**Travelling handling robot for machine halls**

**Who and why**
- We run and maintain machining cells in customers' plants, and build our own equipment for them.
- One robot should tend several machines, so we need a six-axis arm that travels along a floor track.
- Volume: 60 a year. Our own fitters install and repair them on site.

**Work**
- Load: 50 kg with gripper, its centre up to 150 mm ahead of the tool flange and 100 mm off its axis.
- Reach: at least 2.0 m from the turning axis to the wrist centre, facing any direction (a full 360°).
- Usable travel: at least 3.7 m.
- Speed: travel 0.9 m/s; turning, shoulder and elbow 160°/s; wrist 220°/s.
- Repeatability: ±0.1 mm.
- Duty: part transfers in two shifts, with pauses at the machines.

**Space**
- Fixed track and carriage: at most 6.6 m long and 1.25 m wide.
- Arm's mounting face: at most 330 mm above the floor, to reach low pallets.
- Complete machine: at most 2,500 kg.
- Floors are up to 10 mm out of level.

**Interfaces**
- Tool flange ISO 9409-1-80-6-M8.
- Supply 3 × 200 V, 6.5 kVA, from a separate cabinet at one end of the track; air at 6 bar.
- Air and a signal socket near the forearm, with room for more hoses.

**Environment and safety**
- Chips and coolant mist; arm IP54.
- If the track, turning, shoulder or elbow axis overruns at the speeds above with its power cut, a mechanical stop must catch it.

**Service**
- Wrist exchanged on site within an hour, without opening the rest of the arm.

**Cost**
- Build cost at most €80,000 each; tooling at most €60,000 in all.

**Design reasoning**

## What has to move

I estimate 550 kg for the arm and 390 kg for the carriage. With the load that is 990 kg on the rails. With the arm stretched sideways, the parts and load give 4.36 kN m about the turning axis. On rails 0.73 m apart, one side then carries 4.36/0.73 + 990 × 9.81/2000 = 10.8 kN.

## Low, narrow and under 2.5 tonnes

| Choice | Alternative at the brief's limits | Result |
|---|---|---|
| Rails on the beams' outer sides | On top: 212 beam top + 55 block + 20 + 50 plates = 337 mm | Over 330; on the sides it is 295 |
| Energy chain between the beams | Beside them: 1,130 + 210 mm trough = 1,340 mm | Over 1,250 |
| Welded hollow-section bed | Cast beams with 20 mm walls: about 290 kg more each | 2.8 t |
| Rack and pinion | 40 mm screw, 40 mm lead, 4 m free: whirls near 430 rpm, needs 1,350 | Too slow |
| Bend and twist motors behind the elbow | At the wrist: 11 kg more there, elbow holds 1.28 kN m | Over the motor's 1.23 |

## A bed that is straight only where it must be

Two 180 × 180 × 8 beams stand on eight pairs of feet. The widest span is 826 mm, where 10.8 kN bends a beam by FL³/48EI = 0.02 mm. Twice the span would give 0.18 mm, eight times as much.

Only the pads under the rails and rack, and the shoulder behind the rack, are finished after welding. This avoids machining whole beams, which serves the cost aim. Each rail bears on a 5 mm ledge, so its screws don't carry the weight. M16 studs at each foot lift the bed up to 13 mm.

The gearbox stands on a sliding seat, and a bolt pushes it toward the rack to set the backlash.

## Torque, axis by axis

| Axis | Needed | Motor through gearing, rated / peak | Reducer |
|---|---|---|---|
| Track | 3.0 kN (990 kg at 3 m/s²) | 3.2 / 8.1 kN | 260 N m = 7.2 kN |
| Turn | 6.0 kN m (860 kg m² to 160°/s in 0.4 s) | 2.6 / 6.6 | 3.1 |
| Shoulder | 3.4 kN m held at full stretch | 2.8 / 7.0 | 3.1 |
| Elbow | 1.17 kN m held | 1.23 / 3.07 | 1.57 |
| Roll, bend | 0.17 kN m (50 kg × 0.34 m) | 0.31, 0.29 / 0.78, 0.71 | 0.49, 0.41 |
| Twist | 0.05 kN m (50 kg × 0.1 m) | 0.21 / 0.52 | 0.245 |

The shoulder figure is 9.81 × (50×2.24 + 28×1.84 + 32×1.40 + 110×0.93 + 85×0.43), from load to lower arm. It exceeds what the motor and reducer give continuously. This stays open: the buyer's cycle, still to be asked for, must keep the effective torque under 2.8 kN m, or the shoulder needs a balancer or a larger motor and reducer. The elbow's 5% in hand rests on estimated masses and is to be worked out again from weighed parts. Short peaks reach 2.3 times a reducer's rating, so the supplier must allow them for acceleration.

Cycloidal reducers come with their main bearings and seals. Each casting therefore needs little more than a pilot, a face and screw holes.

## A wrist that unplugs

The three wrist motors sit behind the elbow. One turns the forearm. The other two drive a 28 mm tube and a 12 mm shaft inside it, through the forearm. Both end in splined couplings, so four M10 screws free the wrist.

## A full turn, and catching a runaway

A fixed stop takes its own width out of a full turn. The head's dog instead pushes a slider along a rod until it meets a crash tube, which lets the arm turn 180° each way.

- **Track:** two shock absorbers at each end take 600 J; 1 m/s brings 555 J with the rotor, and the brief's 0.9 m/s 450 J. Until carriage and arm are weighed, 8% in hand is too little for 1 m/s, so the track must be held to 0.9 m/s.
- **Turn:** the tube takes 90 kN × 42 mm = 3.78 kJ; 860 kg m² at 160°/s brings 3.4 kJ. The dog pushes about 37 mm above the rod, so the bending of rod, dog and lugs under 90 kN is still to be worked out.
- **Elbow:** 26 kN × 28 mm = 728 J, against about 605 J at 160°/s. The motor's 18 N m brake, 2.2 kN m at the elbow, holds the weight meanwhile.
- **Shoulder:** two pins in elastomer sleeves mark the two ends. They have no rating for the 2.4 kJ that the loaded arm can bring at 160°/s. Crash elements for at least 3 kJ, a quarter more because the masses are estimates, must replace the sleeves; pins and castings are then to be checked for the force. At the length of the turn's 56 mm tube, in place of 8 mm of sleeve and 182 mm from the axis, they may cost 15° of swing at each end, which full reach can spare.

## Materials and processes at 60 a year

Steel dies for seven castings would use up the tooling money several times over, so all seven are sand cast.

| Pieces | Material | Process |
|---|---|---|
| Beams, ties, pads | S235 | Sawn, welded; pads finished on the bed |
| Covers, troughs, brackets | S235 sheet | Laser cut, folded |
| Carriage plate, adapter plate | S235 | Cut, faced, drilled under jigs |
| Base, head, lower arm | Ductile iron | Sand cast, machined |
| Elbow, forearm, fork, tilting body | A356-T6 | Sand cast, machined |
| Spur gears, pinions | 16MnCr5 | Hobbed, case hardened, ground |
| Long shafts, stubs, couplings | 42CrMo4 | Turned; splines hobbed or broached |
| Rack | C45 | Milled, induction hardened, ground |

Castings get 3 mm of stock on most machined faces, and 1.2° of draft or more on most walls that no core forms. Iron goes low in the arm, where stiffness counts. Aluminium goes from the elbow outward, where each kilogram loads the shoulder.

Motors, reducers, rails, mitre gears, rolling bearings, the chain and the crash elements are bought.

## Cables

The cabinet plugs into a box between the beams. From there the lines follow a trough and the chain to the carriage. The harness lies in one loose turn round the base's floor, which gives half a turn each way, and rises through the turning axis.

Both arm conduits swivel on the joint axes, so neither is bent by the motion. Their leads twist by 135° in 2.2 m and 175° in 1.4 m, against a rating of 180° a metre.

## Assembly and service

1. Weld, stress relieve and machine the bed; screw on the rails; anchor and level it.
2. Fit rack, carriage and drive; set the backlash.
3. Build the arm upward from the base to the elbow, then add the forearm and long shafts.
4. Build and shim the wrist on the bench, and plug it in last.

Pairs of gauge holes across each arm joint restore its zero after a repair.

## Check against the brief

The model below still lacks the shoulder's crash elements, and this holds up its release.

- **50 kg load:** every axis can move it. Holding at full stretch is beyond the shoulder's continuous rating, so the cycle's heating, and the reducers' life in two shifts, are to be worked out before release and the heating tested.
- **Reach:** met, 2.24 m, over a full 360°.
- **Travel:** met, 4.09 m between the overtravel switches.
- **Speeds:** met, 1.0 m/s (to be held to 0.9 until the masses are weighed), 160°/s and 250°/s at the slowest axis of each group.
- **Repeatability:** not shown, and to be tested. The encoders sit on the motors, so they don't see play in the gears. The turn's spur gears alone give 0.2/95/36 × 2,240 = 0.13 mm, or ±0.07 mm; the play of the reducers and other axes must be added.
- **Length and width:** met, 5.97 m with the chain at its far end, and 1.13 m.
- **Mounting face:** met, 295 mm, or 305 mm where the floor is 10 mm low.
- **Mass:** met, about 2.2 t estimated: bed 1.28, carriage 0.39, arm 0.55.
- **Uneven floor:** met, 13 mm of lift.
- **Flange, air and signals:** met; ten spare unions.
- **Supply:** 200 V met; 6.5 kVA to be tested. The motors total 17.5 kW, so it can hold only as an average; the cycle's mean and peak power must be worked out first.
- **IP54:** to be tested for the arm. Rails, rack and pinion are open and rely on wipers and oil.
- **Mechanical stops:** to be tested for track, turn (once the bending of its rod, dog and lugs is worked out) and elbow, whose absorbers can take the energy at the brief's speeds; missed for the shoulder. Stretched and loaded, the turn would bring 4.2 kJ at 180°/s and the elbow 750 J at 178°/s, more than their absorbers take, so the amplifiers hold them and the shoulder to 160°/s. If the track's motor still pushed, its 8.1 kN over the 20 mm stroke would add 162 J to the 555 J, which is over the absorbers' 600 J. The overtravel switches, which trip about 130 mm ahead, therefore cut its power at once, without braking first. At 1 m/s the carriage is at the absorbers about 0.1 s later; the time the cut takes is to be tested. Crash tubes and elements are changed after a hit.
- **Wrist exchange:** to be tested.
- **Cost:** not costed; quotes must be added up against €80,000 a machine and €60,000 of tooling before release. The hollow-section bed, finished pads, sand castings and bought reducers serve it.

design.py (build123d, millimetres) builds the pieces and their assembly, and ends with product, the parts list, where each made piece names the folder of its shop programs. Its other words: bodies: what moves as one, the first standing still; joins: how the copies of a body hold; joints: a tree, each at 0 in the pose drawn; stops: copies that meet at the end of a range; loops: pins that close a linkage; couples: gears, screws, belts and cables; cables: drawn only; order: each copy with the way it comes from, and how far; show: about six seconds of the product at work; stands: false if it is held, hung or bolted down; mounted: what a wall, door or bench holds; yearly: how many are made in a year; spec: the ratings, loads, sizes and flows of such a product; drives: what moves each axis; tools: tool points with their payload; tolerances: datums, sizes and fits that matter, by piece. Part 1 of 6:

FILE: design.py
"""Seventh-axis floor track with a six-axis arm of 50 kg payload.

x runs along the track. The arm's turning axis stands at x = y = 0 and the arm faces -x.
Axes: track, S (turn), L (shoulder), U (elbow), R (roll), B (bend), T (twist).
"""
import functools
import math
from bisect import bisect
from collections import defaultdict, namedtuple
from itertools import accumulate

from build123d import *


X, Y, Z = Vector(1, 0, 0), Vector(0, 1, 0), Vector(0, 0, 1)
ORIGIN = Vector(0, 0, 0)
SIDES = (-1, 1)  # near, far
UP = (Align.CENTER, Align.CENTER, Align.MIN)
DOWN = (Align.CENTER, Align.CENTER, Align.MAX)
CUT = Mode.SUBTRACT

# ---------------------------------------------------------------- standards
PITCH = {3: 0.5, 4: 0.7, 5: 0.8, 6: 1, 8: 1.25, 10: 1.5, 12: 1.75, 16: 2, 20: 2.5}
TAP_DRILL = {3: 2.5, 4: 3.3, 5: 4.2, 6: 5, 8: 6.8, 10: 8.5, 12: 10.2, 16: 14, 20: 17.5}
CLEAR = {3: 3.4, 4: 4.5, 5: 5.5, 6: 6.6, 8: 9, 10: 11, 12: 13.5, 16: 17.5, 20: 22}
COUNTERBORE = {5: 10, 6: 11, 8: 15, 12: 20, 16: 26, 20: 34}
CAP_HEAD = {3: (5.5, 2.5), 4: (7, 3), 5: (8.5, 4), 6: (10, 5), 8: (13, 6), 10: (16, 8), 12: (18, 10), 16: (24, 14), 20: (30, 17)}  # ISO 4762: head, key
BUTTON_HEAD = {4: (7.6, 2.2, 2.5), 6: (10.5, 3.3, 4), 8: (14, 4.4, 5)}  # ISO 7380: head, height, key
HEX_NUT = {6: (10, 5.2), 10: (16, 8.4), 16: (24, 14.8)}  # ISO 4032: across flats, height
WASHER = {8: (8.4, 16, 1.6), 10: (10.5, 20, 2)}  # ISO 7089: bore, outside, thickness
SHIM, SHIM_T, END_PLAY = {12: 18, 22: 32, 37: 47, 50: 62}, 0.5, 0.05  # DIN 988: bore and outside; usual thickness; the play that is left
DOWEL_L, DOWEL_IN = 35, 20  # the 12 mm dowels, and the length that is pressed in; a diamond pin goes one diameter into each piece
GAUGE_D, GAUGE_DEEP = 6, 7  # mastering holes, a pair across each arm joint: a gauge with two pins enters both at zero
PANEL_NUT = {16: (1.5, 21, 5), 18: (1, 24, 4), 25: (1.5, 30, 8), 32: (1.5, 38, 6), 50: (1.5, 60, 6)}  # pitch, across flats, height
KEYWAY = {12: (4, 1.8), 19: (6, 2.8), 20: (6, 2.8), 22: (6, 1.6), 24: (8, 3.3), 32: (10, 3.3), 35: (10, 3.3)}  # DIN 6885: width, depth in the hub
PUSH = 0.02  # play of a keyed gear that is pushed on by hand and set in retaining compound, because its shaft already runs in bearings
PINION_KEY_PLAY = 0.15  # a motor's pinion centres on its bore alone; retaining compound fills the seat and this play beside the key
Key = namedtuple("Key", "w h length seat")
KEYS = {12: Key(4, 4, 20, 2.5), 20: Key(6, 6, 18, 3.5), 22: Key(6, 4, 20, 2.5)}  # on the wrist's shafts; the hollow B tube takes the low form, DIN 6885-3
CIRCLIP = {12: (11.5, 1), 20: (19, 1.2), 22: (21, 1.2)}  # DIN 471: groove, thickness
BEARING = {"6204": (20, 47, 14), "6305": (25, 62, 17), "6201": (12, 32, 10), "6901": (12, 24, 6), "6805": (25, 37, 7), "6813": (65, 85, 10)}
STOCK, DRAFT = 3, 1.2  # on the machined faces of castings, and degrees on their walls; those that cores form are drawn without it
SLIP, PILOT, GRIP, SEAT = 0.04, 0.1, 0.02, 0.005  # play of a small and of a large pilot, interference of a press fit, a bearing's tight seat on its radius
EDGE_BREAK = 0.3  # on cut edges that a hand meets; on sheet, bar and castings too large to tumble it is brushed by hand, which the programs leave out
SET_SCREW, SET_SCREW_L, SET_SCREW_BACK = 5, 6, 10  # in the hub of each motor's pinion
PLUG = 6  # socket plugs in the grease ports; a nipple takes the place of one while the old grease leaves by the other
BLANK = 10  # socket plugs in the spare threads for the user's fittings
R12, R20, R22, R25 = (d / 2 + SEAT for d in (12, 20, 22, 25))
# Off each tooth, in modules: spur gears on fixed centres have 0.08 module in a mesh; the shimmed mitre gears and the track's pinion, which is set, have less.
BACKLASH, SET_BACKLASH = 0.04, 0.0125  # the gears' flanks are ground after hardening, which the programs leave to the hob

# ---------------------------------------------------------------- track
TRACK_X0, TRACK_L = -4450, 5830
TRACK_MID = TRACK_X0 + TRACK_L / 2
SOLE_Z, SOLE_W, SOLE_T, SOLE_Y = 22, 220, 10, 265
BEAM, BEAM_WALL, BEAM_R, BEAM_Y = 180, 8, 12, 240  # square hollow section
BEAM_Z = SOLE_Z + SOLE_T
BEAM_TOP, BEAM_IN, BEAM_OUT = BEAM_Z + BEAM, BEAM_Y - BEAM / 2, BEAM_Y + BEAM / 2
END_T = 6
BEAM_L = TRACK_L - 2 * END_T
PAD_W, PAD_T = 50, 20  # bars under rails and rack, finished on the welded and stress-relieved bed
LEDGE, RAIL_ROOM = 5, 0.15  # each rail lies in a milled slot, on the ledge that sets its line and bears its load
MID_PAD_L = 2000  # the rail pads are laid in three lengths, which the gantry machine reaches
END_PAD_L = (BEAM_L - MID_PAD_L) / 2
FOOT_PITCH, FOOT_FIRST, FOOT_LAST, FOOT_Y = 735, -4232, 1004, 515
FEET = [FOOT_FIRST + i * FOOT_PITCH for i in range(7)] + [FOOT_LAST]
FLOOR_L, FLOOR_W, FLOOR_T, ANCHOR_X, ANCHOR_D = 235, 100, 16, 98, 14
LUG_ROOT, LUG_TIP, LUG_L, LUG_T = 180, 150, 225, 20
LUG_SCREW_X, LUG_SCREW_Y = (-51, -17, 17, 51), 363  # draw each lug onto the sole plate, to which it is welded as well as to the beam
STUD, STUD_L, STUD_X = 16, 80, 38
TIE_W, TIE_T, TIE_Z = 150, 20, 44  # cross ties at the feet
COVER_T, COVER_IN, COVER_OUT, COVER_SKIRT, COVER_LIP = 2, 119, 364, 143, 10
COVER_TOP = BEAM_TOP + COVER_T
END_COVER_L, MID_COVER_L = 1295, 1080
END_COVERS = [s * (TRACK_L - END_COVER_L) / 2 for s in SIDES]  # from the track's middle
MID_COVERS = [-MID_COVER_L, 0, MID_COVER_L]
END_COVER_X, MID_COVER_X, COVER_SCREW_Y = (-610, -290, 290, 610), (-500, 500), (255, 305)
RAIL_L, RAIL_W, RAIL_H, RAIL_WAIST, RAIL_PITCH, RAIL_Z, RAIL_SINK = 5680, 34, 29, 25, 80, 114, 12  # size 35 profile rail
RAIL_Y = BEAM_OUT + PAD_T
RAIL_HOLES = [(i - (RAIL_L // RAIL_PITCH - 1) / 2) * RAIL_PITCH for i in range(RAIL_L // RAIL_PITCH)]
BLOCK_L, BLOCK_STEEL, BLOCK_W, BLOCK_H, BLOCK_GAP, BLOCK_HOLES = 112, 80, 70, 55, 7.5, 50
RACK_M, RACK_TEETH, RACK_W, RACK_BACK, RACK_COUNT = 3, 100, 29, 26, 5  # RACK_BACK: from the pitch line
RACK_X0, RACK_Y, RACK_Z, RACK_SCREW_BACK = -3765, -379, 172, 16
RACK_L = RACK_TEETH * math.pi * RACK_M
RACK_HOLES = [RACK_L / 2 + (i - 3.5) * 125 for i in range(8)]
# Each length is cut short, clamped to the shoulder, pitched from its neighbour with a gauge rack, and then pinned in place at its middle
RACK_END_GAP, RACK_DOWEL_L, RACK_SHOULDER_H = 1, 40, 8
RACK_SHOULDER_W = -BEAM_OUT - RACK_Y - RACK_BACK
STOP_L, STOP_W, STOP_H, STOP_SINK, STOP_DOWEL_BACK, STOP_DOWEL_L = 56, 100, 42, 19, 18, 30  # two dowels take the blow
DAMPER_D, DAMPER_BODY, DAMPER_STROKE, DAMPER_HEAD, DAMPER_Z = 25, 16, 20, 8, 21  # shock absorber; its lengths before the block
DAMPER_L = DAMPER_BODY + DAMPER_STROKE + DAMPER_HEAD
STOP_Y = sum(COVER_SCREW_Y) / 2
STOP_X = (TRACK_MID + END_COVERS[0] + END_COVER_X[0], TRACK_MID + END_COVERS[1] + END_COVER_X[2])
SWITCH_X, SWITCH_Y, SWITCH_TOP, SWITCH_L = (-4212, -1350, 815), 480, 221, 60  # overtravel, home, overtravel
SWITCH_SHELF, SWITCH_BRACKET_W, SWITCH_BRACKET_T, SWITCH_SCREW_Z = 180, 90, 3, 78
CHAIN_TROUGH, FEED_TROUGH = (FEET[4] - 30, 1350), (FEET[1] - 73, FEET[4] - 31)  # their ends; in the second, the cables lie still
TROUGH_W, TROUGH_H, TROUGH_T = 200, 50, 2
TROUGH_Z = TIE_Z + TIE_T
TROUGH_SCREW_Y = 92
CHAIN_W, CHAIN_RUN_W, CHAIN_H, CHAIN_R, CHAIN_PITCH = 170, 145, 60, 200, 90
CHAIN_FIXED, CHAIN_LOOP, CHAIN_MOVING = -1090, 1100, 865
CHAIN_LOW = TROUGH_Z + TROUGH_T
CHAIN_HIGH = CHAIN_LOW + 2 * CHAIN_R
CHAIN_SCREW_X, CHAIN_SCREW_Y, EAR_T = 25, 45, 4
# The junction box hangs low on a cross tie and its sockets look toward the track's open end, so the cabinet's plugs and cables stay 70 and more
# under the carriage
JUNCTION_L, JUNCTION_W, JUNCTION_H, JUNCTION_EAR_L, JUNCTION_EAR_W, JUNCTION_SOCKET_Y, JUNCTION_AIR_Y = 160, 220, 146, 192, 160, (-76, -12, 52), 98
JUNCTION_AT = Vector(FEET[1] - TIE_W / 2, 0, 8)
BED_EARTH = Vector(FEET[0], TROUGH_SCREW_Y, TROUGH_Z)  # earth screw on a cross tie
TERMINAL_T, TERMINAL_BARREL, TERMINAL_L = 1, 5.6, 18.4  # ring terminal M6 for 6 mm2

# ---------------------------------------------------------------- carriage
PLATE_X0, PLATE_X1, PLATE_Y0, PLATE_Y1, PLATE_T, PLATE_TOP = -370, 570, -545, 515, 20, 245
TONGUE_X, TONGUE_W = 860, 200
LEG_X, LEG_W, LEG_T, LEG_Z, LEG_SCREWS = (-300, 100, 510), 110, 40, 75, (-38, 0, 38)
LEG_Y = RAIL_Y + BLOCK_H
LEG_LIP = 5  # rests on the datum side of its guide block
ADAPTER, ADAPTER_T, ADAPTER_SCREW, ADAPTER_DOWEL = 600, 50, 265, 130
PINION_TEETH, PINION_X, PINION_W = 24, 385, 30
PINION_Y = RACK_Y - RACK_M * PINION_TEETH / 2
PINION_Z = RACK_Z + 1
SEAT_L, SEAT_W, SEAT_T, SEAT_SCREW = 140, 200, 15, (45, 80)  # sliding seat of the gearbox
GEARBOX, GEARBOX_PILOT, GEARBOX_PCD, GEARBOX_SHAFT, GEARBOX_H, GEARBOX_RED = 115, 110, 130, 32, 55, 65
GEARBOX_Z = PLATE_TOP + SEAT_T
ADJUSTER_L, ADJUSTER_W, ADJUSTER_H, ADJUSTER_GAP = 70, 20, 20, 5
BRACKET_X, BRACKET_W, BRACKET_T, BRACKET_FOOT, BRACKET_SCREWS = 850, 190, 6, 130, ((745, 65), (810, 65))
PUMP_AT, PUMP_EAR, PUMP_H = Vector(430, 300, PLATE_TOP), 70, 150  # oil pump behind the arm
CARRIAGE_EARTH = Vector(620, 75, PLATE_TOP)
TRAVEL = (STOP_X[0] + STOP_L / 2 + DAMPER_L - PLATE_X0, STOP_X[1] - STOP_L / 2 - DAMPER_L - PLATE_X1)

# ---------------------------------------------------------------- arm: axes
SHOULDER_OUT, SHOULDER_UP, LOWER_ARM, ELBOW_UP, FOREARM, WRIST_TO_FLANGE = 320, 540, 870, 210, 1025, 175

# AC servos with brake and encoder
Servo = namedtuple("Servo", "frame flange pilot pcd screw shaft shaft_l length")
LARGE = Servo(180, 18, 114.3, 200, 12, 35, 65, 270)
MEDIUM = Servo(130, 12, 110, 145, 8, 24, 55, 195)
SMALL = Servo(100, 10, 95, 115, 6, 19, 40, 200)
CORNERS = (45, 135, 225, 315)

# Two-stage cycloidal reducers with their own main bearings
# body: pilot; rear, thick, front: lengths behind, of and before the flange; out_z: output face from the flange's rear
# dowel: diameter, radius and angle of the pin that clocks the next link to the output
Reducer = namedtuple("Reducer", "body flange rear thick front out_d out_z pcd count screw out_pcd out_angles out_screw input_d dowel")
TWELVE = tuple(range(15, 360, 30))
THREES = tuple(middle + 22.5 * k for middle in CORNERS for k in (-1, 0, 1))
FIVE = (60, 120, 180, 240, 300)
S_RV = Reducer(350, 400, 90, 25, 5, 336, 50, 376, 16, 12, 260, tuple(s * a for s in SIDES for a in range(64, 145, 16)), 16, 110, (12, 130, 180))
L_RV = Reducer(250, 295, 47, 30, 12, 230, 57, 272, 16, 12, 140, TWELVE, 16, 60, (12, 98, 0))
U_RV = Reducer(200, 238, 61, 20, 8, 185, 40, 219, 16, 10, 140, TWELVE, 12, 44, (12, 80, 0))
R_RV = Reducer(190, 232, 48, 25, 15, 160, 60, 210, 12, 8, 142, THREES, 8, 64, (8, 68, 0))
B_RV = Reducer(126, 150, 5, 8, 34, 96, 48, 138, 8, 6, 76, tuple(range(54, 307, 36)), 8, 24, (8, 38, 180))
T_RV = Reducer(100, 130, 34, 10, 2, 86, 18, 115, 8, 6, 70, FIVE, 8, 24, (8, 23, 0))
RATIO = {"track": 10, "S": 36, "L": 121, "U": 121, "R": 41, "B": 54, "T": 53}
O_RING, O_RING_GROOVE = 3, 2.4

# base, from its foot face
FOOT, FOOT_T, FOOT_SEAT, FOOT_BOLT, FOOT_DOWEL = 450, 28, 26, (195, 140), 212
BASE_R, BASE_H, BASE_WALL, BASE_RING = 204, 205, 13, 34
BASE_BLANK = Vector(0, -BASE_R - 7, 108)
BOX_FRONT, BOX_X, BOX_W, BOX_Z0, BOX_Z1, BOX_WALL = 260, 440, 230, 20, 216, 11
PANEL_T, PANEL_Z = 6, (BOX_Z0 + BOX_Z1) / 2
PANEL_SCREWS = [(y, z) for y in (-100, 0, 100) for z in (-83, 83)]
SOCKET_Y, SOCKET_BACK, SOCKET_H, PLUG_H = (-76, 0, 76), 14, 29, 95  # connectors
SOCKET_FLANGE, SOCKET_HOLES, SOCKET_CUT_OUT = (43, 140), (32, 130), (35, 108)  # bulkhead housing of size 24B
LEVER_W, LEVER_T, LEVER_END, LEVER_PIVOT, PEG_AT, PEG_D = 57, 2.5, 73.5, (42, 16), (30, 38), 6  # its two locking levers, and the pegs of the hood
BOX_UNIONS = [Vector(385, BOX_W / 2, z) for z in (150, 55)]  # for air, and for the old grease of the S reducer
BOARD_L, BOARD_W, BOARD_T, BOARD_HOLES, BOARD_AT, STANDOFF = 90, 36, 1.6, (82, 28), (SOCKET_Y[2] / 2, 0), 10
PACK_AT, PACK_EAR = (SOCKET_Y[0] / 2, 18), 26
# Between the cable tube's plug and a grommet behind the sockets the harness lies loose in one turn round the base's floor:
# 1.1 m for half a turn of S each way
LOOP_HALF, LOOP_LOW, RELIEF_Z = 124, 38, 86
RELIEF_BACK, RELIEF_POSTS, RELIEF_RIM = 130, [(i * SOCKET_Y[2] / 2, j * 58) for i in SIDES for j in SIDES], 12
Crash = namedtuple("Crash", "d length stroke kilonewtons")
S_CRASH, U_CRASH = Crash(35, 56, 42, 90), Crash(24, 40, 28, 26)
DOG_R, DOG_ANGLE, DOG_BOSS, STOP_LEAD, VALLEY_Z = 232, 10, 68, 4, 172
ROD_D, ROD_LUG_T, ROD_LUG_TOP, ROD_SHELF_X = 30, 26, 216, 218
ROD_AT = Vector(DOG_R, DOG_R * math.sin(math.radians(DOG_ANGLE)), 196)
SLIDER_W, SLIDER_L, SLIDER_BLADE, SLIDER_Z0, SLIDER_Z1 = 44, 48, 24, 174, 245

# head, from the S reducer's output face
HEAD_Z = BASE_H + S_RV.out_z
SLAB_R, SLAB_T, SLAB_SKIRT, SLAB_REAR, SLAB_W, SLAB_SEAT = 178, 45, 5, 325, 240, 43
S_M, S_GEAR_TEETH, S_PINION_TEETH, S_GEAR_W, S_GEAR_Z, S_GEAR_PCD, S_ROOM_H = 2.5, 76, 24, 24, 4, 96, 33
S_MOTOR_X, S_MOTOR_Z, S_PAD_W = S_M * (S_GEAR_TEETH + S_PINION_TEETH) / 2, 70, 196
S_SEAL, B_SEAL = (60, 80, 8), (65, 80, 8)  # DIN 3760, on the cable tube and on the trunnion of the wrist
TUBE_D, TUBE_BORE, TUBE_TOP, TUBE_L, TUBE_LEAD = 60, 52, 62, 215, 1  # cable tube through the S axis
Lead = namedtuple("Lead", "d socket x y")  # its diameter, its base socket and its place in the cable tube
# The leads that go on to the elbow, with their base sockets: six of 10 lie round one of 8. BUNDLE: their places in the conduit
ARM_LEADS, LEAD_PITCH, BUNDLE_X, BUNDLE_BEND = {"air": None, "U power": 2, "R power": 2, "B power": 2, "arm encoders": 1, "T power": 2}, 11, 9.5, 42
BUNDLE = {"user signals": (0, 0)} | {name: tuple((X * LEAD_PITCH).rotate(Axis.Z, 30 + 60 * i))[:2] for i, name in enumerate(ARM_LEADS)}
HARNESS = {"S power": Lead(16, 0, -14, 8.5), "S encoder": Lead(6, 1, 3.5, -20.5), "L power": Lead(16, 0, -14, -8.5), "L encoder": Lead(6, 1, -4, -18.5),
           **{name: Lead(10 if name in ARM_LEADS else 8, ARM_LEADS.get(name, 1), BUNDLE_X + v, -u) for name, (u, v) in BUNDLE.items()}}
CONDUIT, CONDUIT_BORE, BEND = 42, 36, 3  # corrugated conduit NW36; the least radius of a cable's bend, in diameters
CLAMP_W, CLAMP_T, CLAMP_H, CLAMP_SCREW, CLAMP_SINK = 71, 30, 58, 26, 8  # a pair of halves, DIN 3015-1 size 5
L_AT = Vector(-SHOULDER_OUT, 0, SHOULDER_UP - HEAD_Z)
DISC_R, DISC_Y, DISC_FLAT, COWL_R, COWL_Y, RECESS_R, L_MOTOR_Y, L_SEAT_D = 215, 55, -135, 172, -80, 140, -22, 244
DISC_RIM, DISC_WEB, L_RING_R, L_STOP_BOSS, L_NIPPLE_R, HEAD_PARTING = 14, 18, 152, 62, 108, 12
POCKET_AT, POCKET_R = Vector(-245, 0, 88), 44
L_RANGE, L_LUG_R, L_LUG_D, L_LUG_ANGLE, L_STOP_LEAD = (-90, 135), 182, 56, 25, 17.5  # angles lean forward from upright
Stop = namedtuple("Stop", "name pin sleeve deep")  # padded pins: the dog of S and the stops of L
STOP, L_STOP, SLEEVE_L = Stop("Stop", 36, 44, 45), Stop("Shoulder stop", 32, 48, 32), 28
SLIDER_TRAVEL = (STOP.sleeve + SLIDER_BLADE) / 2 + STOP_LEAD
ROD_LUG_Y = SLIDER_TRAVEL + SLIDER_L / 2 + S_CRASH.length  # from the rod's middle
ROD_L = 2 * (ROD_LUG_Y + ROD_LUG_T)
GUARD_T, GUARD_REAR, GUARD_Z0, GUARD_Z1, GUARD_NEAR, GUARD_FAR, GUARD_SCREWS = 3, 228, 47, 425, -60, 85, (120, 190)
GUARD_CLAMP = Vector(GUARD_REAR + GUARD_T / 2, -50, 310)
START_CLAMP = Vector(150, S_PAD_W / 2 + GUARD_T, 112)  # where the grey conduit starts
CLAMP_ARM_T, CLAMP_ARM_W, CLAMP_ARM_LAP = 6, 40, 60  # reaches from the guard to behind the neck
NECK_CLAMP = Vector(-72, S_PAD_W / 2 - CLAMP_ARM_T, 260)

# lower arm, from the L axis; rows: height, half depth to each side, near face, far face, fullness, parting
ARM_PARTING, ARM_WALL = 172, 12
ARM_ROWS = [(z, -h, h, y0, y1, 4.5, ARM_PARTING) for z, h, y0, y1 in
            [(-150, 150, 116, 214), (10, 150, 116, 214), (140, 142, 119, 220), (290, 126, 124, 242), (520, 117, 128, 244), (700, 113, 128, 236),
             (860, 117, 129, 214), (987, 117, 129, 214)]]
U_CASE_Y = 85
HUBS = [(0, DISC_Y + L_RV.out_z, L_RV), (LOWER_ARM, U_CASE_Y + U_RV.out_z, U_RV)]  # height, seat, reducer
HUB_PILOT, HUB_FLOOR, HUB_RIM, HUB_OPENING, HUB_FAR = 4, 25, 13, 172, 220
LID_D, LID_T, LID_PCD = 212, 4, 194
GLAND_D, GLAND_H, GLAND_BACK, GLAND_SEAL = 50, 22, 12, 8  # swivel fitting on each hub's axis, whose seal grips the leads
BAR_Y, BAR_W, BAR_T = 156, 20, 6  # a bar on two bosses inside the arm carries the clip of the harness
CLIP_D, CLIP_WALL, CLIP_W, CLIP_LEGS, CLIP_SCREW = 32, 2.8, 15, 2.2, 26  # DIN 3016
LID_ANGLES = tuple(range(30, 360, 60))
HOOD_X0, HOOD_L, HOOD_Z0, HOOD_Z1, HOOD_H, HOOD_T = -115, 155, 58, 160, 80, 3
# Against the lower arm, which the conduit over the elbow must not reach; against the floor, U covers -215 to 265 as L leans
U_RANGE, U_LUG_R, U_LUG_D = (-80, 175), 140, 36
BUFFER_R, BUFFER_W, BUFFER_T, BUFFER_SINK, BUFFER_PITCH, BUFFER_PAD_Y = 144, 40, 30, 13, 11, 46  # BUFFER_PITCH: degrees from screw to screw
CRASH_ANGLE, CRASH_BACK, CRASH_Z, CRASH_STUD = 46, 45, 18, 10  # the lug stands at this angle from the block's middle at half the stroke

# elbow housing, from the U axis
DRUM_R, U_MOTOR_Y, U_SEAT_D, U_NIPPLE_R = 125, 2, 176, 95
CASE_HALF, CASE_FRONT, CASE_REAR, CASE_WALL, RING_R = 114, -205, 20, 12, 118
CASE_SECTION = [(114, 114, 28), (-114, 114, 28), (-114, -114, 28), (-1, -114, 3), (-1, -80, 3), (85, -80, 8), (85, -45, 8), (114, -22, 15)]  # about the R axis
MOTOR_PLATE_T, MOTOR_PLATE_SCREWS, MOTOR_PLATE_DOWELS = 25, [(0, 101), (101, 0), (-101, 0), (8, -66), (68, -62)], [(80, -22), (-16, 103)]
# Each stage's pinion is small enough to slide in past the gears behind its own, however these stand
W_M, W_TEETH, W_GEAR_W, W_PINION_BACK, W_PINION_HUB = 2, {"R": (25, 50), "B": (30, 45), "T": (35, 40)}, 14, 38, 32
W_OFFSET = W_M * sum(W_TEETH["R"]) / 2 / math.sqrt(2)
W_MOTORS = {"R": (-W_OFFSET, -W_OFFSET), "B": (-W_OFFSET, W_OFFSET), "T": (W_OFFSET, W_OFFSET)}
W_PLANES = {"R": -40, "B": -19, "T": 2}  # front faces of the three gear stages
# The teeth of the R and B pinions lie beyond their motors' shafts, so each has a nose that runs in a bearing in a lug of the gear room,
# and a screw through the nose holds its bore on the shaft's end
NOSED, W_NOSE_D, W_NOSE_X, W_LUG_X, W_LUG_T, W_LUG_R, W_RELIEF = "RB", 17, -56, -44, 14, 24, (25.5, 5)  # W_RELIEF: where keyway and grinding run out
NOSE_BEARINGS, W_NOSE_END, CENTRE_THREAD = [W_MOTORS[axis] for axis in NOSED], W_NOSE_X - 3, (6, 16)  # DIN 332-D in a small servo's shaft
R_GEAR_PCD, R_SPIGOT, T_GEAR_L, T_GEAR_HUB = 52, 100, 22, 24
CLAMP_X, CLAMP_Y, CLAMP_Z = -168, (90, -38), 336
BRIDGE_T, BRIDGE_NEAR, SHIELD_X, SHIELD_T = 6, -130, -104, 13  # the bridge lies on both clamps and reaches out over the conduit
LEAD_BOX_X, LEAD_BOX_W, LEAD_BOX_Z, LEAD_BOX_H, LEAD_BOX_GLAND = (-25, 115), 104, 330, 70, 30  # where the arm's harness plugs in
LEAD_BOX_SCREWS = [Vector(x, s * 63, LEAD_BOX_Z) for x in (-15, 8) for s in SIDES]
PANEL_X, PANEL_Y0, PANEL_Y1, PANEL_Z0, PANEL_Z1, FITTING_PLATE_T = -74, -120, -252, 35, 335, 4
FITTING_SCREWS = [(x, z) for x in (-45, -12) for z in (150, 270)]
FITTINGS = [(-185, 275), (-232, 280), (-185, 225), (-232, 228), (-190, 115), (-232, 115), (-190, 80), (-232, 80), (-210, 50), (-195, 312),
            (-232, 316)]
USER_SOCKET, USER_SOCKET_L, UNION = (-215, 175), (22, 40), (18, 34)  # lengths before and behind the plate

# forearm, from the R reducer's output face
ROOT_X = CASE_FRONT - R_RV.out_z
FORK_ROOT = 274
FOREARM_L = FOREARM + ROOT_X - FORK_ROOT
ROOT_FLANGE_T, NOSE_FLANGE_T, NOSE_W, NOSE_H, NOSE_SCREWS = 20, 16, 150, 102, [(y, z) for y in (-60, 60) for z in (-30, 30)]
ROOT_CUTTER, ROOT_SEAT_R, NOSE_CUTTER, NOSE_SEAT_Y, CUTTER_W = 50, 62.5, 80, 49.5, 6  # disc cutters face the backs of both flanges, from here outward
B_TUBE_D, B_TUBE_BORE, B_TUBE_NOSE, BUSH_D, BUSH_L = 28, 13, 20, 14, 15  # a bush in the B stub's nose carries the T stub behind its mitre gear
GUIDE_RING_ROOT, GUIDE_RING_W = 11, 10  # a ring in a groove steadies the T shaft in the B tube against whirling
# The wrist plugs in: its two stub shafts slide into splined couplings on the long shafts, so its four screws alone free it
Spline = namedtuple("Spline", "module neck length outside sleeve")  # the neck lets the hob run out; outside and sleeve: the coupling's diameter and length
B_SPLINE, T_SPLINE = Spline(1, 18, 15, 35, 82), Spline(0.5, 9, 12, 17, 36)
SPLINE_TEETH, SPLINE_NECK, SPLINE_PLAY, SPLINE_GAP, STUB_SPAN, NOSE_BORE_L = 21, 11, 0.05, 3, 18, 45  # STUB_SPAN: between the B stub's bearings
FOREARM_SKIN, FOREARM_WALL = [(61, 20), (59, 90), (51, 290), (48, FOREARM_L - 10)], 8  # radius, distance

# wrist, from its centre
CHEEK_IN, CHEEK_FLOOR, CHEEK_OUT, CHEEK_COVER, CHEEK_R, BIG_CHEEK_R, CHEEK_RIM, FORK_NOSE = 56, 80, 103, 8, 53, 86, 10, 98
TRAIN_M, TRAIN_TEETH, TRAIN_W, TRAIN_Y, TRAIN_HUB_D = 2, 35, 12, 87, 36
TRAIN_STEP = TRAIN_M * TRAIN_TEETH
T_CROSS, B_CROSS = 2 * TRAIN_STEP, 3 * TRAIN_STEP
IDLERS = [(TRAIN_STEP, -1), (TRAIN_STEP, 1), (2 * TRAIN_STEP, 1)]  # distance, side
# A mitre gear, with its toe and back from the apex, and what carries it: bearing, the bore of the lip before it, and the retainer's outside, hole and pitch circle
Mitre = namedtuple("Mitre", "name teeth bore toe back hub bearing lip retainer hole pcd")
T_GEARS, B_GEARS = Mitre("Mitre gear", 20, 12, 14, 36, 27, "6204", 44, 64, 42, 56), Mitre("B mitre gear", 25, 22, 19.5, 42, 36, "6305", 56, 80, 54, 72)
MITRE_M, RETAINER_T, TRUNNION_Y = 2, 2, 33
NOSE_FACE, CAP_D, CAP_T, CAP_PCD, NOSE_LIP = 96, 50, 4, 41, 26  # the cap over the bearing that locates the T shaft
B_OUT_Y = 30
B_CASE_Y = B_OUT_Y + B_RV.out_z
SUPPORT_Y, T_FRONT_BEARING, T_SEAT, TILT_R, TILT_NEAR = 67, 101, 135, 54, -53
B_SEAL_Y, B_SEAL_LIP = 58, 74  # the seal lies on a lip of the fork, between the support bearing and the open air
CHEEK_SCREW_R, BIG_CHEEK_SCREW_R = CHEEK_R - CHEEK_RIM / 2, BIG_CHEEK_R - CHEEK_RIM / 2
FLANGE_D, FLANGE_PCD, FLANGE_RECESS, FLANGE_PIN = 100, 80, 50, 8  # ISO 9409-1-80-6-M8
FLANGE_T = WRIST_TO_FLANGE - T_SEAT - T_RV.out_z

BASE_AT = Vector(0, 0, PLATE_TOP + ADAPTER_T)
HEAD_AT = BASE_AT + Z * HEAD_Z
ARM_AT = HEAD_AT + L_AT
ELBOW_AT = ARM_AT + Z * LOWER_ARM
ROLL_AT = ELBOW_AT + Z * ELBOW_UP
FOREARM_AT = ROLL_AT + X * ROOT_X
WRIST_AT = ROLL_AT - X * FOREARM


# ================================================================ sketches and features
def facing(at, way, x_dir=None):
    """The plane at a point whose normal is way."""
    return Plane(at, x_dir or (Y if abs(way.X) > 0.9 else X), way)


def ring(centre, axis, pcd, angles):
    """Points on a pitch circle; angles may be a count."""
    u, v = (Y, Z) if abs(axis.X) > 0.9 else (X, Z) if abs(axis.Y) > 0.9 else (X, Y)
    if isinstance(angles, int):
        angles = [(i + 0.5) * 360 / angles for i in range(angles)]
    return [Vector(centre) + (u * math.cos(math.radians(a)) + v * math.sin(math.radians(a))) * pcd / 2 for a in angles]


def leaning(radius, angle):
    """A point about a shoulder or elbow axis, leaning forward from upright."""
    return Vector(-radius * math.sin(math.radians(angle)), 0, radius * math.cos(math.radians(angle)))


def corners(points):
    """Each corner (u, v, size) as its start, middle and end. A size above 0 rounds it, one below 0 chamfers it."""
    found = []
    for before, (u, v, *size), after in zip([points[-1], *points], points, [*points[1:], points[0]]):
        at, size = Vector(u, v), size[0] if size else 0
        a, b = (Vector(*before[:2]) - at).normalized(), (Vector(*after[:2]) - at).normalized()
        half = math.radians(a.get_angle(b)) / 2
        reach = size / math.tan(half) if size > 0 else -size
        middle = at + (a + b).normalized() * size * (1 / math.sin(half) - 1) if size > 0 else None
        found.append((at + a * reach, middle, at + b * reach))
    return found


def outline(plane, points):
    """A sketch through corners."""
    bends = corners(points)
    with BuildSketch() as sketch:
        with BuildLine():
            for (start, middle, end), (following, _, _) in zip(bends, [*bends[1:], bends[0]]):
                if middle is not None:
                    ThreePointArc(start, middle, end)
                elif (end - start).length > 1e-6:
                    Line(start, end)
                if (following - end).length > 1e-6:
                    Line(end, following)
        make_face()
    return plane * sketch.sketch


def oblong(plane, u0, u1, v0, v1, radius=0):
    return outline(plane, [(u0, v0, radius), (u1, v0, radius), (u1, v1, radius), (u0, v1, radius)])


def folded(plane, path, t):
    """The section of sheet that is folded along a middle line, with an inside radius of one thickness and a half."""
    points = [Vector(*p) for p in path]
    ways = [(b - a).normalized() for a, b in zip(points, points[1:])]
    sides = []
    for side in SIDES:
        row = []
        for at, a, b in zip(points, [ways[0], *ways], [*ways, ways[-1]]):
            turn = round(a.cross(b).Z)
            shift = Z.cross(a + b if turn else a) * side * t / 2
            row.append(((at + shift).X, (at + shift).Y, abs(turn) * (2 * t - side * turn * t / 2)))
        sides.append(row)
    return outline(plane, sides[0] + sides[1][::-1])


def break_edges(sheet, t):
    """Breaks both edges of the cut that runs round a folded sheet, t thick."""
    rim = sheet.faces().filter_by(lambda face: any(math.isclose(edge.length, t) for edge in face.edges()))
    chamfer([edge for face in rim for edge in face.edges() if not math.isclose(edge.length, t)], EDGE_BREAK)


def break_rims(casting, at, way, radius=None):
    """Breaks the outer edges of a casting's machined faces that pass through a point and look along way, or only their arcs of about a radius."""
    plane = facing(at, way)
    faces = casting.faces().filter_by(plane).filter_by(lambda face: plane.contains(face.center(), 1e-3) and face.normal_at().dot(way) > 0)
    rims = [edge for face in faces for edge in face.outer_wire().edges()]
    chamfer([edge for edge in rims if not radius or edge.geom_type == GeomType.CIRCLE and abs(edge.radius - radius) < STOCK], EDGE_BREAK)


def break_cuts(bar):
    """Breaks the sawn ends of a bar along x, and the mouths of its threads."""
    ends, *_, other = bar.edges().group_by(Axis.X)
    chamfer(ends + other + bar.edges().filter_by(GeomType.CIRCLE), EDGE_BREAK)


def turned(points, plane=Plane.XY, mode=Mode.ADD):
    """Revolves (radius, height) corners about a plane's normal."""
    revolve(outline(Plane(plane.origin, plane.x_dir, -plane.y_dir), points), Axis(plane.origin, plane.z_dir), mode=mode)


def slab(sketch, way, length, mode=Mode.ADD):
    extrude(sketch, amount=length, dir=way, mode=mode)


def drawn(sketch, way, length):
    """Walls of a casting, which lean in from a sketch on the parting."""
    extrude([f if f.normal_at().dot(way) > 0 else -f for f in sketch.faces()], amount=length, taper=DRAFT)


def lump(plan, way, below, above, radius=0, along=None):
    """A block of a casting that leans in both ways from its plan on the parting. The edges of its ends are rounded, or those of them along an axis."""
    with BuildPart() as drafted:
        for side, length in zip(SIDES, (below, above)):
            if length:
                drawn(plan, way * side, length)
                edges = drafted.edges().group_by(Axis(ORIGIN, way * side))[-1]
                if radius:
                    fillet(edges.filter_by(along, tolerance=1) if along else edges, radius)
    return drafted.part


def block(x0, x1, y0, y1, z0, z1, radius=0, mode=Mode.ADD):
    """A box between bounds, with all edges rounded."""
    with BuildPart() as box:
        with Locations(((x0 + x1) / 2, (y0 + y1) / 2, (z0 + z1) / 2)):
            Box(abs(x1 - x0), abs(y1 - y0), abs(z1 - z0))
        if radius:
            fillet(box.edges(), radius)
    add(box.part, mode=mode)


def spots(at, way):
    return Locations(*[facing(p, way).location for p in (at if isinstance(at, list) else [at])])


def boss(at, way, d, height, mode=Mode.ADD):
    with spots(at, way):
        Cylinder(d / 2, height, align=UP, mode=mode)


Bore = namedtuple("Bore", "points way d depth above lead kind")
BORES = []  # those of the pieces built so far; the machines' programs are written from them


def bore(at, way, d, depth, above=0, lead=0, kind="plain"):
    """A bore into the face whose outward normal is way. above: stock over that face; lead: chamfer at its mouth."""
    BORES.append(Bore(at if isinstance(at, list) else [at], way, d, depth, above, lead, kind))
    with spots(at, way):
        with Locations((0, 0, above)):
            Cylinder(d / 2, depth + above, align=DOWN, mode=CUT)
        if lead:
            Cone(d / 2, d / 2 + lead, lead, align=DOWN, mode=CUT)


def faced(at, way, d):
    """Takes the stock off a casting's face."""
    bore(at, way, d, 0, STOCK, kind="face")


def fitted(at, way, d, depth, lead=0.5):
    """A seat that is reamed or finish bored."""
    bore(at, way, d, depth, lead=lead, kind="fit")


def tapped(at, way, d, depth):
    """A blind thread, drilled two pitches deeper."""
    bore(at, way, d, depth, kind="blind thread")
    bore(at, way, TAP_DRILL[d], depth + 2 * PITCH[d], kind="pilot")


def threaded(at, way, d, wall, above=0):
    """A thread right through a wall."""
    bore(at, way, d, wall, above, kind="thread")


def counterbored(at, way, d, length, sink, lead=0):
    bore(at, way, CLEAR[d], length)
    bore(at, way, COUNTERBORE[d], sink, lead=lead)


def pin_seat(at, way, d):
    """For the pressed shank of a diamond pin."""
    fitted(at, way, d, d)


def pin_hole(at, way, d):
    """For the free end of a diamond pin."""
    fitted(at, way, d + SLIP, d + 1)


def clocking(reducer, face):
    """Where the dowel stands in a reducer's output face, which lies on a plane."""
    _, radius, angle = reducer.dowel
    return face.from_local_coords(ring(ORIGIN, Z, 2 * radius, [angle])[0])


def gauge_hole(at, way):
    bore(at, way, GAUGE_D, GAUGE_DEEP, above=2, kind="fit")


def hexagon(across_flats, z0, z1, mode=Mode.ADD, turn=0):
    with BuildSketch(Plane.XY.offset(z0)) as flats:
        RegularPolygon(across_flats / 2, 6, major_radius=False, rotation=turn)
    slab(flats.sketch, Z, z1 - z0, mode)


def hub_keyway(d, z0, z1, play=SLIP):
    width, depth = KEYWAY[d]
    block(0, d / 2 + depth, -width / 2 - play / 2, width / 2 + play / 2, z0, z1, mode=CUT)


def shaft_keyway(d, z):
    size = KEYS[d]
    with BuildSketch(Plane((d / 2 - size.seat, 0, z), Z, X)) as seat:
        SlotOverall(size.length, size.w)
    slab(seat.sketch, X, size.seat + SEAT, CUT)


def groove_w(d):
    return CIRCLIP[d][1] + 0.1


def groove(d, z):
    """Corners of a circlip's groove that starts at z, for a profile that runs toward +z."""
    root, end = CIRCLIP[d][0] / 2, z + groove_w(d)
    return [(d / 2 + SEAT, z), (root, z), (root, end), (d / 2 + SEAT, end)]


def half_tooth(radius, module, teeth, backlash):
    """Half the angle of a 20 degree involute tooth at a radius."""
    pitch, angle = module * teeth / 2, math.radians(20)
    there = math.acos(min(1, pitch * math.cos(angle) / radius))
    return (math.pi / 2 - backlash) / teeth + math.tan(angle) - angle - math.tan(there) + there


@functools.cache
def spur(module, teeth, backlash, below=1.25, above=1):
    """The outline of a spur gear or spline, with a tooth on +x. backlash, and the depths below and above the pitch circle, are in modules."""
    pitch = module * teeth / 2
    root, tip = pitch - below * module, pitch + above * module
    start = max(root, pitch * math.cos(math.radians(20)))
    radii = [start + (tip - start) * (k / 4) ** 1.5 for k in range(5)]
    polar = lambda r, a: (r * math.cos(a), r * math.sin(a))
    edges = []
    for i in range(teeth):
        middle, step = 2 * math.pi * i / teeth, 2 * math.pi / teeth
        rising, falling = ([polar(r, middle + s * half_tooth(r, module, teeth, backlash)) for r in radii] for s in SIDES)
        foot = half_tooth(start, module, teeth, backlash)
        edges += [Edge.make_spline([Vector(p) for p in flank]) for flank in (rising, falling)]
        edges.append(Edge.make_three_point_arc(rising[-1], polar(tip, middle), falling[-1]))
        edges.append(Edge.make_three_point_arc(polar(root, middle + foot), polar(root, middle + step / 2), polar(root, middle + step - foot)))
        if start > root:
            edges += [Edge.make_line(polar(root, middle + s * foot), flank[0]) for s, flank in zip(SIDES, (rising, falling))]
    return Face(Wire(edges))


def cut_teeth(module, teeth, z0, z1, backlash=BACKLASH):
    gaps = Face(Wire.make_circle(module * (teeth / 2 + 3))) - spur(module, teeth, backlash)
    slab(Pos(0, 0, z0) * gaps, Z, z1 - z0, CUT)


def in_mesh(gear, teeth, at, mate_teeth):
    """The plane of a spur gear at a point, turned into mesh with a gear on a parallel axis."""
    toward = Vector(at) - gear.origin
    toward = (toward - gear.z_dir * toward.dot(gear.z_dir)).normalized()
    off = math.degrees(math.atan2(toward.cross(gear.x_dir).dot(gear.z_dir), toward.dot(gear.x_dir)))
    return Plane(at, (-toward).rotate(Axis(ORIGIN, gear.z_dir), (180 - off * teeth) / mate_teeth), gear.z_dir)


def in_mitre(gear, axis, mitre):
    """The plane of the mitre gear on an axis through the same apex, turned into mesh."""
    off = math.degrees(math.atan2(axis.cross(gear.x_dir).dot(gear.z_dir), axis.dot(gear.x_dir)))
    return Plane(gear.origin, gear.z_dir.rotate(Axis(ORIGIN, axis), 180 / mitre.teeth - off), axis)


# ================================================================ lofted bodies
def section(x, y0, y1, z0, z1, n, mid, slope, side):
    """The outline across X at x: y0 to y1 wide at height mid, z0 to z1 high. n: 2 an ellipse, 3 full, 6 nearly square; (above, below) if they differ.
    Both halves lean in from mid by slope, the draft."""
    y, half, edges = (y0 + y1) / 2, (y1 - y0) / 2, []
    for high, power in zip((z1 - mid, z0 - mid), n if isinstance(n, tuple) else (n, n)):
        if abs(high) < 1e-6:
            edges.append(Edge.make_line((x, y1, mid), (x, y0, mid)))
            continue
        lean = min(slope * abs(high), 0.6 * half)
        turns = [k * math.pi / 400 for k in range(401)]
        rise = [abs(math.sin(t)) ** (2 / power) if 0 < k < 400 else 0 for k, t in enumerate(turns)]
        fine = [Vector(x, y + (half - lean * r) * math.copysign(abs(math.cos(t)) ** (2 / power), math.cos(t)), mid + high * r)
                for t, r in zip(turns, rise)]
        run = [0, *accumulate((b - a).length for a, b in zip(fine, fine[1:]))]
        spots = [(bisect(run, s := run[-1] * k / 12) - 1, s) for k in range(1, 12)]
        points = [fine[0], *(fine[i] + (fine[i + 1] - fine[i]) * ((s - run[i]) / (run[i + 1] - run[i])) for i, s in spots), fine[-1]]
        ways = [Vector(0, -lean, way * high).normalized() * (run[-1] / 12) for way in (1, -1)]
        edges.append(Edge.make_spline(points, ways, parameters=list(range(13)), scale=False))
    return Wire([edges[side < 0], Edge.make_line((x, y0, mid), (x, y1, mid))] if side else edges)


def rounded(s, depth, how):
    """Rows that close the end s over depth: a "dome", a barrel about "y" or "z" (which narrows at its tip, for draft), or "flat" with an edge of that radius."""
    x, y0, y1, z0, z1, n, mid = s
    y, out = (y0 + y1) / 2, []
    for f in (0.12, 0.2, 0.3, 0.4, 0.5, 0.6, 0.7, 0.8, 0.87, 0.93, 0.97, 0.99, 1):
        fy, fz = {"dome": (f, f), "y": (1, f), "z": (f, 1 - (1 - f) ** 4 * 1.3), "flat": (1, 1)}[how]
        edge = abs(depth) * (1 - f) * (how == "flat")
        out.append((x + depth * (1 - math.sqrt(1 - f * f)), y + (y0 - y) * fy + edge, y + (y1 - y) * fy - edge, mid + (z0 - mid) * fz + edge,
                    mid + (z1 - mid) * fz - edge, n, mid))
    return out


def even(rows):
    """Rows at even steps, on curves that pass through the given ones and never overshoot them: a loft through uneven sections bulges."""
    flat = [(*r[:5], *(r[5] if isinstance(r[5], tuple) else (r[5], r[5])), r[6]) for r in rows]
    steps = [math.hypot(b[0] - a[0], max(abs(v - u) for u, v in zip(a[1:5], b[1:5]))) for a, b in zip(flat, flat[1:])]
    rates = [[(v - u) / h for u, v in zip(a, b)] for a, b, h in zip(flat, flat[1:], steps)]
    slopes = [rates[0], *([2 * p * q / (p + q) if p * q > 0 else 0 for p, q in zip(a, b)] for a, b in zip(rates, rates[1:])), rates[-1]]
    out, count = [], min(max(round(sum(steps) / 15), 20), 40)
    for i in range(count):
        s, k = i * sum(steps) / (count - 1), 0
        while k < len(steps) - 1 and s > steps[k]:
            s, k = s - steps[k], k + 1
        t, h = s / steps[k], steps[k]
        r = [(1 + 2 * t) * (1 - t) ** 2 * a + t * (1 - t) ** 2 * h * p + t * t * (3 - 2 * t) * b + t * t * (t - 1) * h * q
             for a, b, p, q in zip(flat[k], flat[k + 1], slopes[k], slopes[k + 1])]
        out.append((*r[:5], (r[5], r[6]), r[7]))
    return out


def laid(rows, wall, start, end, past):
    rows = [(*r[:5], r[5] if len(r) > 5 else 2.5, r[6] if len(r) > 6 else (r[3] + r[4]) / 2) for r in rows]
    if wall:
        slope = lambda k, i: (rows[min(k + 1, len(rows) - 1)][i] - rows[max(k - 1, 0)][i]) / (rows[min(k + 1, len(rows) - 1)][0] - rows[max(k - 1,
                0)][0])
        rows = [(r[0], *(r[i] + wall * math.hypot(1, slope(k, i)) * (1 if i % 2 else -1) for i in range(1, 5)), *r[5:]) for k, r in enumerate(rows)]
    for way, how in ((1, start), (-1, end)):
        first, rest = (rows[0], rows[1:]) if way > 0 else (rows[-1], rows[-2::-1])
        first = (first[0] + way * (wall if how else -past * bool(wall)), *first[1:])
        rows = ((rounded(first, way * max(how[0] - wall, 1), how[1]) if how else [first]) + rest)[::way]
    return even(rows)


def body(rows, wall=0.0, start=None, end=None, side=0, past=1.0, draft=1.5, at=Plane.XY):
    """A smooth solid along X through rows (x, y0, y1, z0, z1, n, mid); n and mid may be left off; mid = z0 (a flat bottom) is for solid bodies with square or dome ends only.
    start, end: (depth, "dome", "y", "z" or "flat") closes that end inside the first or last x, round or with an edge radius, and the next row lies further in than depth;
    None cuts it square and leaves it open.
    With wall: the room inside, which runs past an open end. side: 1 or -1 gives only what lies above or below mid; a room then reaches 1 past it,
    so that a half shell is the one less the other. at: where X, Y and Z lie."""
    rows = [(*r[:6], r[6] - side * bool(wall)) for r in laid(rows, wall, start, end, past)]
    near = [(rows[max(k - 1, 0)], rows[min(k + 1, len(rows) - 1)]) for k in range(len(rows))]
    steep = [min(math.hypot(1, max(abs(b[1] - a[1]), abs(b[2] - a[2])) / (b[0] - a[0])), 4) for a, b in near]
    return Solid.make_loft([at * section(*r, math.tan(math.radians(draft)) * s, side) for r, s in zip(rows, steep)])


# ================================================================ track bed
def cover_screws(middles, offsets):
    return [m + x for m in middles for x in offsets]


BEAM_TOP_HOLES = [Vector(x, y - BEAM_Y, BEAM) for x in cover_screws(END_COVERS, END_COVER_X) + cover_screws(MID_COVERS, MID_COVER_X)
                  for y in COVER_SCREW_Y]
SWITCH_BRACKET_X = [x + 25 for x in SWITCH_X]
SWITCH_SCREWS = [Vector(x + dx, BEAM_OUT, SWITCH_SCREW_Z) for x in SWITCH_BRACKET_X for dx in (-28, 28)]
FAR_BEAM_HOLES = [p - Vector(TRACK_MID, BEAM_Y, BEAM_Z) for p in SWITCH_SCREWS]
RACK_SCREW_X = [RACK_X0 + i * RACK_L + x for i in range(RACK_COUNT) for x in RACK_HOLES]
RACK_PAD_Y = -BEAM_OUT - PAD_W / 2
RAIL_SLOT, END_PAD_X = RAIL_W + RAIL_ROOM, (MID_PAD_L + END_PAD_L) / 2
RACK_PAD_HOLES = [Vector(x - TRACK_MID, RACK_Y + RACK_SCREW_BACK - RACK_PAD_Y, PAD_T) for x in RACK_SCREW_X]
RACK_DOWEL_X = [RACK_X0 + (i + 0.5) * RACK_L for i in range(RACK_COUNT)]
STOP_DOWEL_X = [x + end * STOP_DOWEL_BACK for x, end in zip(STOP_X, SIDES)]
LUG_SCREWS = [Vector(x + dx, s * LUG_SCREW_Y, BEAM_Z) for s in SIDES for x in FEET for dx in LUG_SCREW_X]
TROUGH_SCREWS = [Vector(x, s * TROUGH_SCREW_Y, CHAIN_LOW) for x in FEET[1:] for s in SIDES]
CHAIN_FIXED_SCREWS = [Vector(CHAIN_FIXED + CHAIN_SCREW_X, s * CHAIN_SCREW_Y, CHAIN_LOW) for s in SIDES]
JUNCTION_SCREWS = [Vector(JUNCTION_AT.X + JUNCTION_EAR_L - 16, s * (JUNCTION_EAR_W / 2 - 12), CHAIN_LOW) for s in SIDES]
CHAIN_MOVING_SCREWS = [Vector(CHAIN_MOVING + CHAIN_SCREW_X, s * CHAIN_SCREW_Y, CHAIN_HIGH) for s in SIDES]

def make_beam(side, side_holes=()):
    """Its outer face looks toward +y; the screw holes in its top vent it."""
    with BuildPart() as beam:
        end = Plane.YZ.offset(-BEAM_L / 2)
        slab(oblong(end, -BEAM / 2, BEAM / 2, 0, BEAM, BEAM_R), X, BEAM_L)
        slab(oblong(end, BEAM_WALL - BEAM / 2, BEAM / 2 - BEAM_WALL, BEAM_WALL, BEAM - BEAM_WALL, BEAM_R - BEAM_WALL), X, BEAM_L, CUT)
        threaded(BEAM_TOP_HOLES, Z, 8, BEAM_WALL)
        fitted([Vector(side * (x - TRACK_MID), y - BEAM_Y, BEAM) for x in STOP_DOWEL_X for y in COVER_SCREW_Y], Z, 10, BEAM_WALL)
        if side_holes:
            threaded(side_holes, Y, 6, BEAM_WALL)
    return beam.part


def make_near_beam():
    return make_beam(-1)


def make_far_beam():
    return make_beam(1, FAR_BEAM_HOLES)


def make_sole_plate():
    with BuildPart() as sole:
        Box(BEAM_L, SOLE_W, SOLE_T, align=UP)
        threaded([Vector(p.X - TRACK_MID, p.Y - SOLE_Y, SOLE_T) for p in LUG_SCREWS if p.Y > 0], Z, 8, SOLE_T)
        break_cuts(sole)
    return sole.part


def make_rail_pad(length=MID_PAD_L, middle=0):
    """middle: its distance from the track's."""
    with BuildPart() as pad:
        Box(length, PAD_W, PAD_T + LEDGE, align=UP)
        block(-length / 2, length / 2, -RAIL_SLOT / 2, RAIL_SLOT / 2, PAD_T, PAD_T + LEDGE, mode=CUT)
        threaded([Vector(x - middle, 0, PAD_T) for x in RAIL_HOLES if abs(x - middle) < length / 2], Z, 8, PAD_T)
    return pad.part


def make_end_rail_pad():
    return make_rail_pad(END_PAD_L, END_PAD_X)


def make_rack_pad():
    with BuildPart() as pad:
        Box(BEAM_L, PAD_W, PAD_T, align=UP)
        threaded(RACK_PAD_HOLES, Z, 8, PAD_T)
        break_cuts(pad)
        fitted([Vector(x - TRACK_MID, RACK_PAD_HOLES[0].Y, PAD_T) for x in RACK_DOWEL_X], Z, 8, PAD_T)
    return pad.part


def make_rack_shoulder():
    """Its face y = 0 is ground on the welded bed, parallel to the near rail's seat."""
    with BuildPart() as shoulder:
        Box(RACK_COUNT * RACK_L, RACK_SHOULDER_W, RACK_SHOULDER_H, align=(Align.CENTER, Align.MIN, Align.MIN))
    return shoulder.part


def make_cross_tie():
    with BuildPart() as tie:
        Box(TIE_W, 2 * BEAM_IN, TIE_T, align=UP)
        threaded([Vector(0, s * TROUGH_SCREW_Y, TIE_T) for s in SIDES], Z, 6, TIE_T)
    return tie.part


def make_end_plate():
    with BuildPart() as plate:
        inner, outer, top = COVER_IN + COVER_T, RAIL_Y, BEAM
        slab(outline(Plane.XY, [(BEAM_IN - 4, 0), (outer, 0), (outer, top), (inner, top, 4), (inner, top - COVER_SKIRT)]), Z, END_T)
    return plate.part


def make_foot_lug():
    with BuildPart() as lug:
        slab(outline(Plane.XY, [(-LUG_ROOT / 2, 0), (LUG_ROOT / 2, 0), (LUG_TIP / 2, LUG_L, 8), (-LUG_TIP / 2, LUG_L, 8)]), Z, LUG_T)
        bore([Vector(s * STUD_X, FOOT_Y - BEAM_OUT, LUG_T) for s in SIDES], Z, 18, LUG_T)
        counterbored([Vector(x, LUG_SCREW_Y - BEAM_OUT, LUG_T) for x in LUG_SCREW_X], Z, 8, LUG_T, 9)
    return lug.part


def make_floor_plate():
    with BuildPart() as plate:
        slab(oblong(Plane.XY, -FLOOR_L / 2, FLOOR_L / 2, -FLOOR_W / 2, FLOOR_W / 2, 6), Z, FLOOR_T)
        bore([Vector(s * ANCHOR_X, 0, FLOOR_T) for s in SIDES], Z, ANCHOR_D, FLOOR_T)  # for M12 floor anchors
        threaded([Vector(s * STUD_X, 0, FLOOR_T) for s in SIDES], Z, STUD, FLOOR_T)
    return plate.part


COVER_PATH = [(COVER_IN, -COVER_SKIRT), (COVER_IN, COVER_T / 2), (COVER_OUT, COVER_T / 2), (COVER_OUT, -COVER_LIP)]


def make_cover(length, offsets, dowels=()):
    with BuildPart() as cover:
        slab(folded(Plane.YZ.offset(0.5 - length / 2), COVER_PATH, COVER_T), X, length - 1)
        break_edges(cover, COVER_T)
        bore([Vector(x, y, COVER_T) for x in offsets for y in COVER_SCREW_Y], Z, CLEAR[8] + 1, COVER_T)
        for x in dowels:
            bore([Vector(x, y, COVER_T) for y in COVER_SCREW_Y], Z, CLEAR[10] + 1, COVER_T)
    return cover.part


END_COVER_NAMES = {(side, end): f"{near} {left} cover" for side, near in zip(SIDES, ("Near", "Far")) for end, left in enumerate(("left", "right"))}


def make_end_cover(side, end):
    """The four differ in where the dowels of an end stop pass."""
    return make_cover(END_COVER_L, END_COVER_X, [side * (STOP_DOWEL_X[end] - TRACK_MID - END_COVERS[end])])


def make_middle_cover():
    return make_cover(MID_COVER_L, MID_COVER_X)


def make_rack():
    """Its pitch line is the x axis and its teeth point to -y; each end stops short of the middle of a gap."""
    step, slope = math.pi * RACK_M, math.tan(math.radians(20))
    root, tip, start, end = 1.25 * RACK_M, -RACK_M, RACK_END_GAP / 2, RACK_L - RACK_END_GAP / 2
    teeth = [((i + 0.5) * step + s * (step / 4 + y * slope), y) for i in range(RACK_TEETH) for s, y in ((-1, root), (-1, tip), (1, tip), (1, root))]
    with BuildPart() as rack:
        with BuildSketch():
            Polygon((start, root), *teeth, (end, root), (end, RACK_BACK), (start, RACK_BACK), align=None)
        extrude(amount=RACK_W)
        counterbored([Vector(x, RACK_SCREW_BACK, RACK_W) for x in RACK_HOLES], Z, 8, RACK_W, 9)
        fitted(Vector(RACK_L / 2, RACK_SCREW_BACK, RACK_W), Z, 8, RACK_W)
    return rack.part


def make_end_stop():
    with BuildPart() as stop:
        Box(STOP_L, STOP_W, STOP_H, align=UP)
        counterbored([Vector(0, y - STOP_Y, STOP_H) for y in COVER_SCREW_Y], Z, 8, STOP_H, STOP_SINK)
        fitted([Vector(-STOP_DOWEL_BACK, y - STOP_Y, 0) for y in COVER_SCREW_Y], -Z, 10 + SLIP, STOP_DOWEL_L - BEAM_WALL)
        bore(Vector(STOP_L / 2, 0, DAMPER_Z), X, DAMPER_D + 0.5, STOP_L)
    return stop.part


SWITCH_BRACKET_PATH = [(BEAM_OUT + SWITCH_BRACKET_T / 2, 88), (BEAM_OUT + SWITCH_BRACKET_T / 2, 56), (452, 56),
                       (452, SWITCH_SHELF - SWITCH_BRACKET_T / 2), (502, SWITCH_SHELF - SWITCH_BRACKET_T / 2)]


def make_switch_bracket():
    """Reaches out under the carriage's legs."""
    with BuildPart() as bracket:
        slab(folded(Plane.YZ.offset(-SWITCH_BRACKET_W / 2), SWITCH_BRACKET_PATH, SWITCH_BRACKET_T), X, SWITCH_BRACKET_W)
        screws = [p - X * SWITCH_BRACKET_X[0] for p in SWITCH_SCREWS[:2]]
        bore(screws, -Y, CLEAR[6], SWITCH_BRACKET_T)
        bore([p + Y * 110 for p in screws], -Y, 12, 20)  # for the driver
        bore(Vector(SWITCH_X[0] - SWITCH_BRACKET_X[0], SWITCH_Y, SWITCH_SHELF), Z, 18.5, SWITCH_BRACKET_T)
    return bracket.part


TROUGH_PATH = [(-TROUGH_W / 2 - 4, TROUGH_H), (-TROUGH_W / 2 - 4, TROUGH_T / 2), (TROUGH_W / 2 + 4, TROUGH_T / 2), (TROUGH_W / 2 + 4, TROUGH_H)]


def make_trough(start, end):
    held = lambda points: [p - Vector(start, 0, TROUGH_Z) for p in points if start < p.X < end]
    with BuildPart() as trough:
        slab(folded(Plane.YZ, TROUGH_PATH, TROUGH_T), X, end - start)
        break_edges(trough, TROUGH_T)
        bore(held(TROUGH_SCREWS), Z, CLEAR[6] + 1, TROUGH_T)
        bore(held(CHAIN_FIXED_SCREWS + JUNCTION_SCREWS), Z, CLEAR[10], TROUGH_T)
    return trough.part


# ================================================================ carriage
DRIVE_AT = Vector(PINION_X, PINION_Y, 0)
LEG_TOP_SCREWS = [Vector(x + dx, s * (LEG_Y + LEG_T / 2), PLATE_TOP) for s in SIDES for x in LEG_X for dx in LEG_SCREWS]
ADAPTER_SCREWS = [Vector(i * ADAPTER_SCREW, j * ADAPTER_SCREW, 0) for i in (-1, 0, 1) for j in (-1, 0, 1) if i or j]
FOOT_BOLTS = [Vector(i * a, j * b, 0) for a, b in (FOOT_BOLT, FOOT_BOLT[::-1]) for i in SIDES for j in SIDES]
FOOT_DOWELS = [Vector(-FOOT_DOWEL, s * 95, 0) for s in SIDES]
ADAPTER_DOWELS = [Vector(s * ADAPTER_SCREW, s * ADAPTER_DOWEL, 0) for s in SIDES]  # reamed through both plates
SEAT_SCREWS = [Vector(i * SEAT_SCREW[0], j * SEAT_SCREW[1], 0) for i in SIDES for j in SIDES]
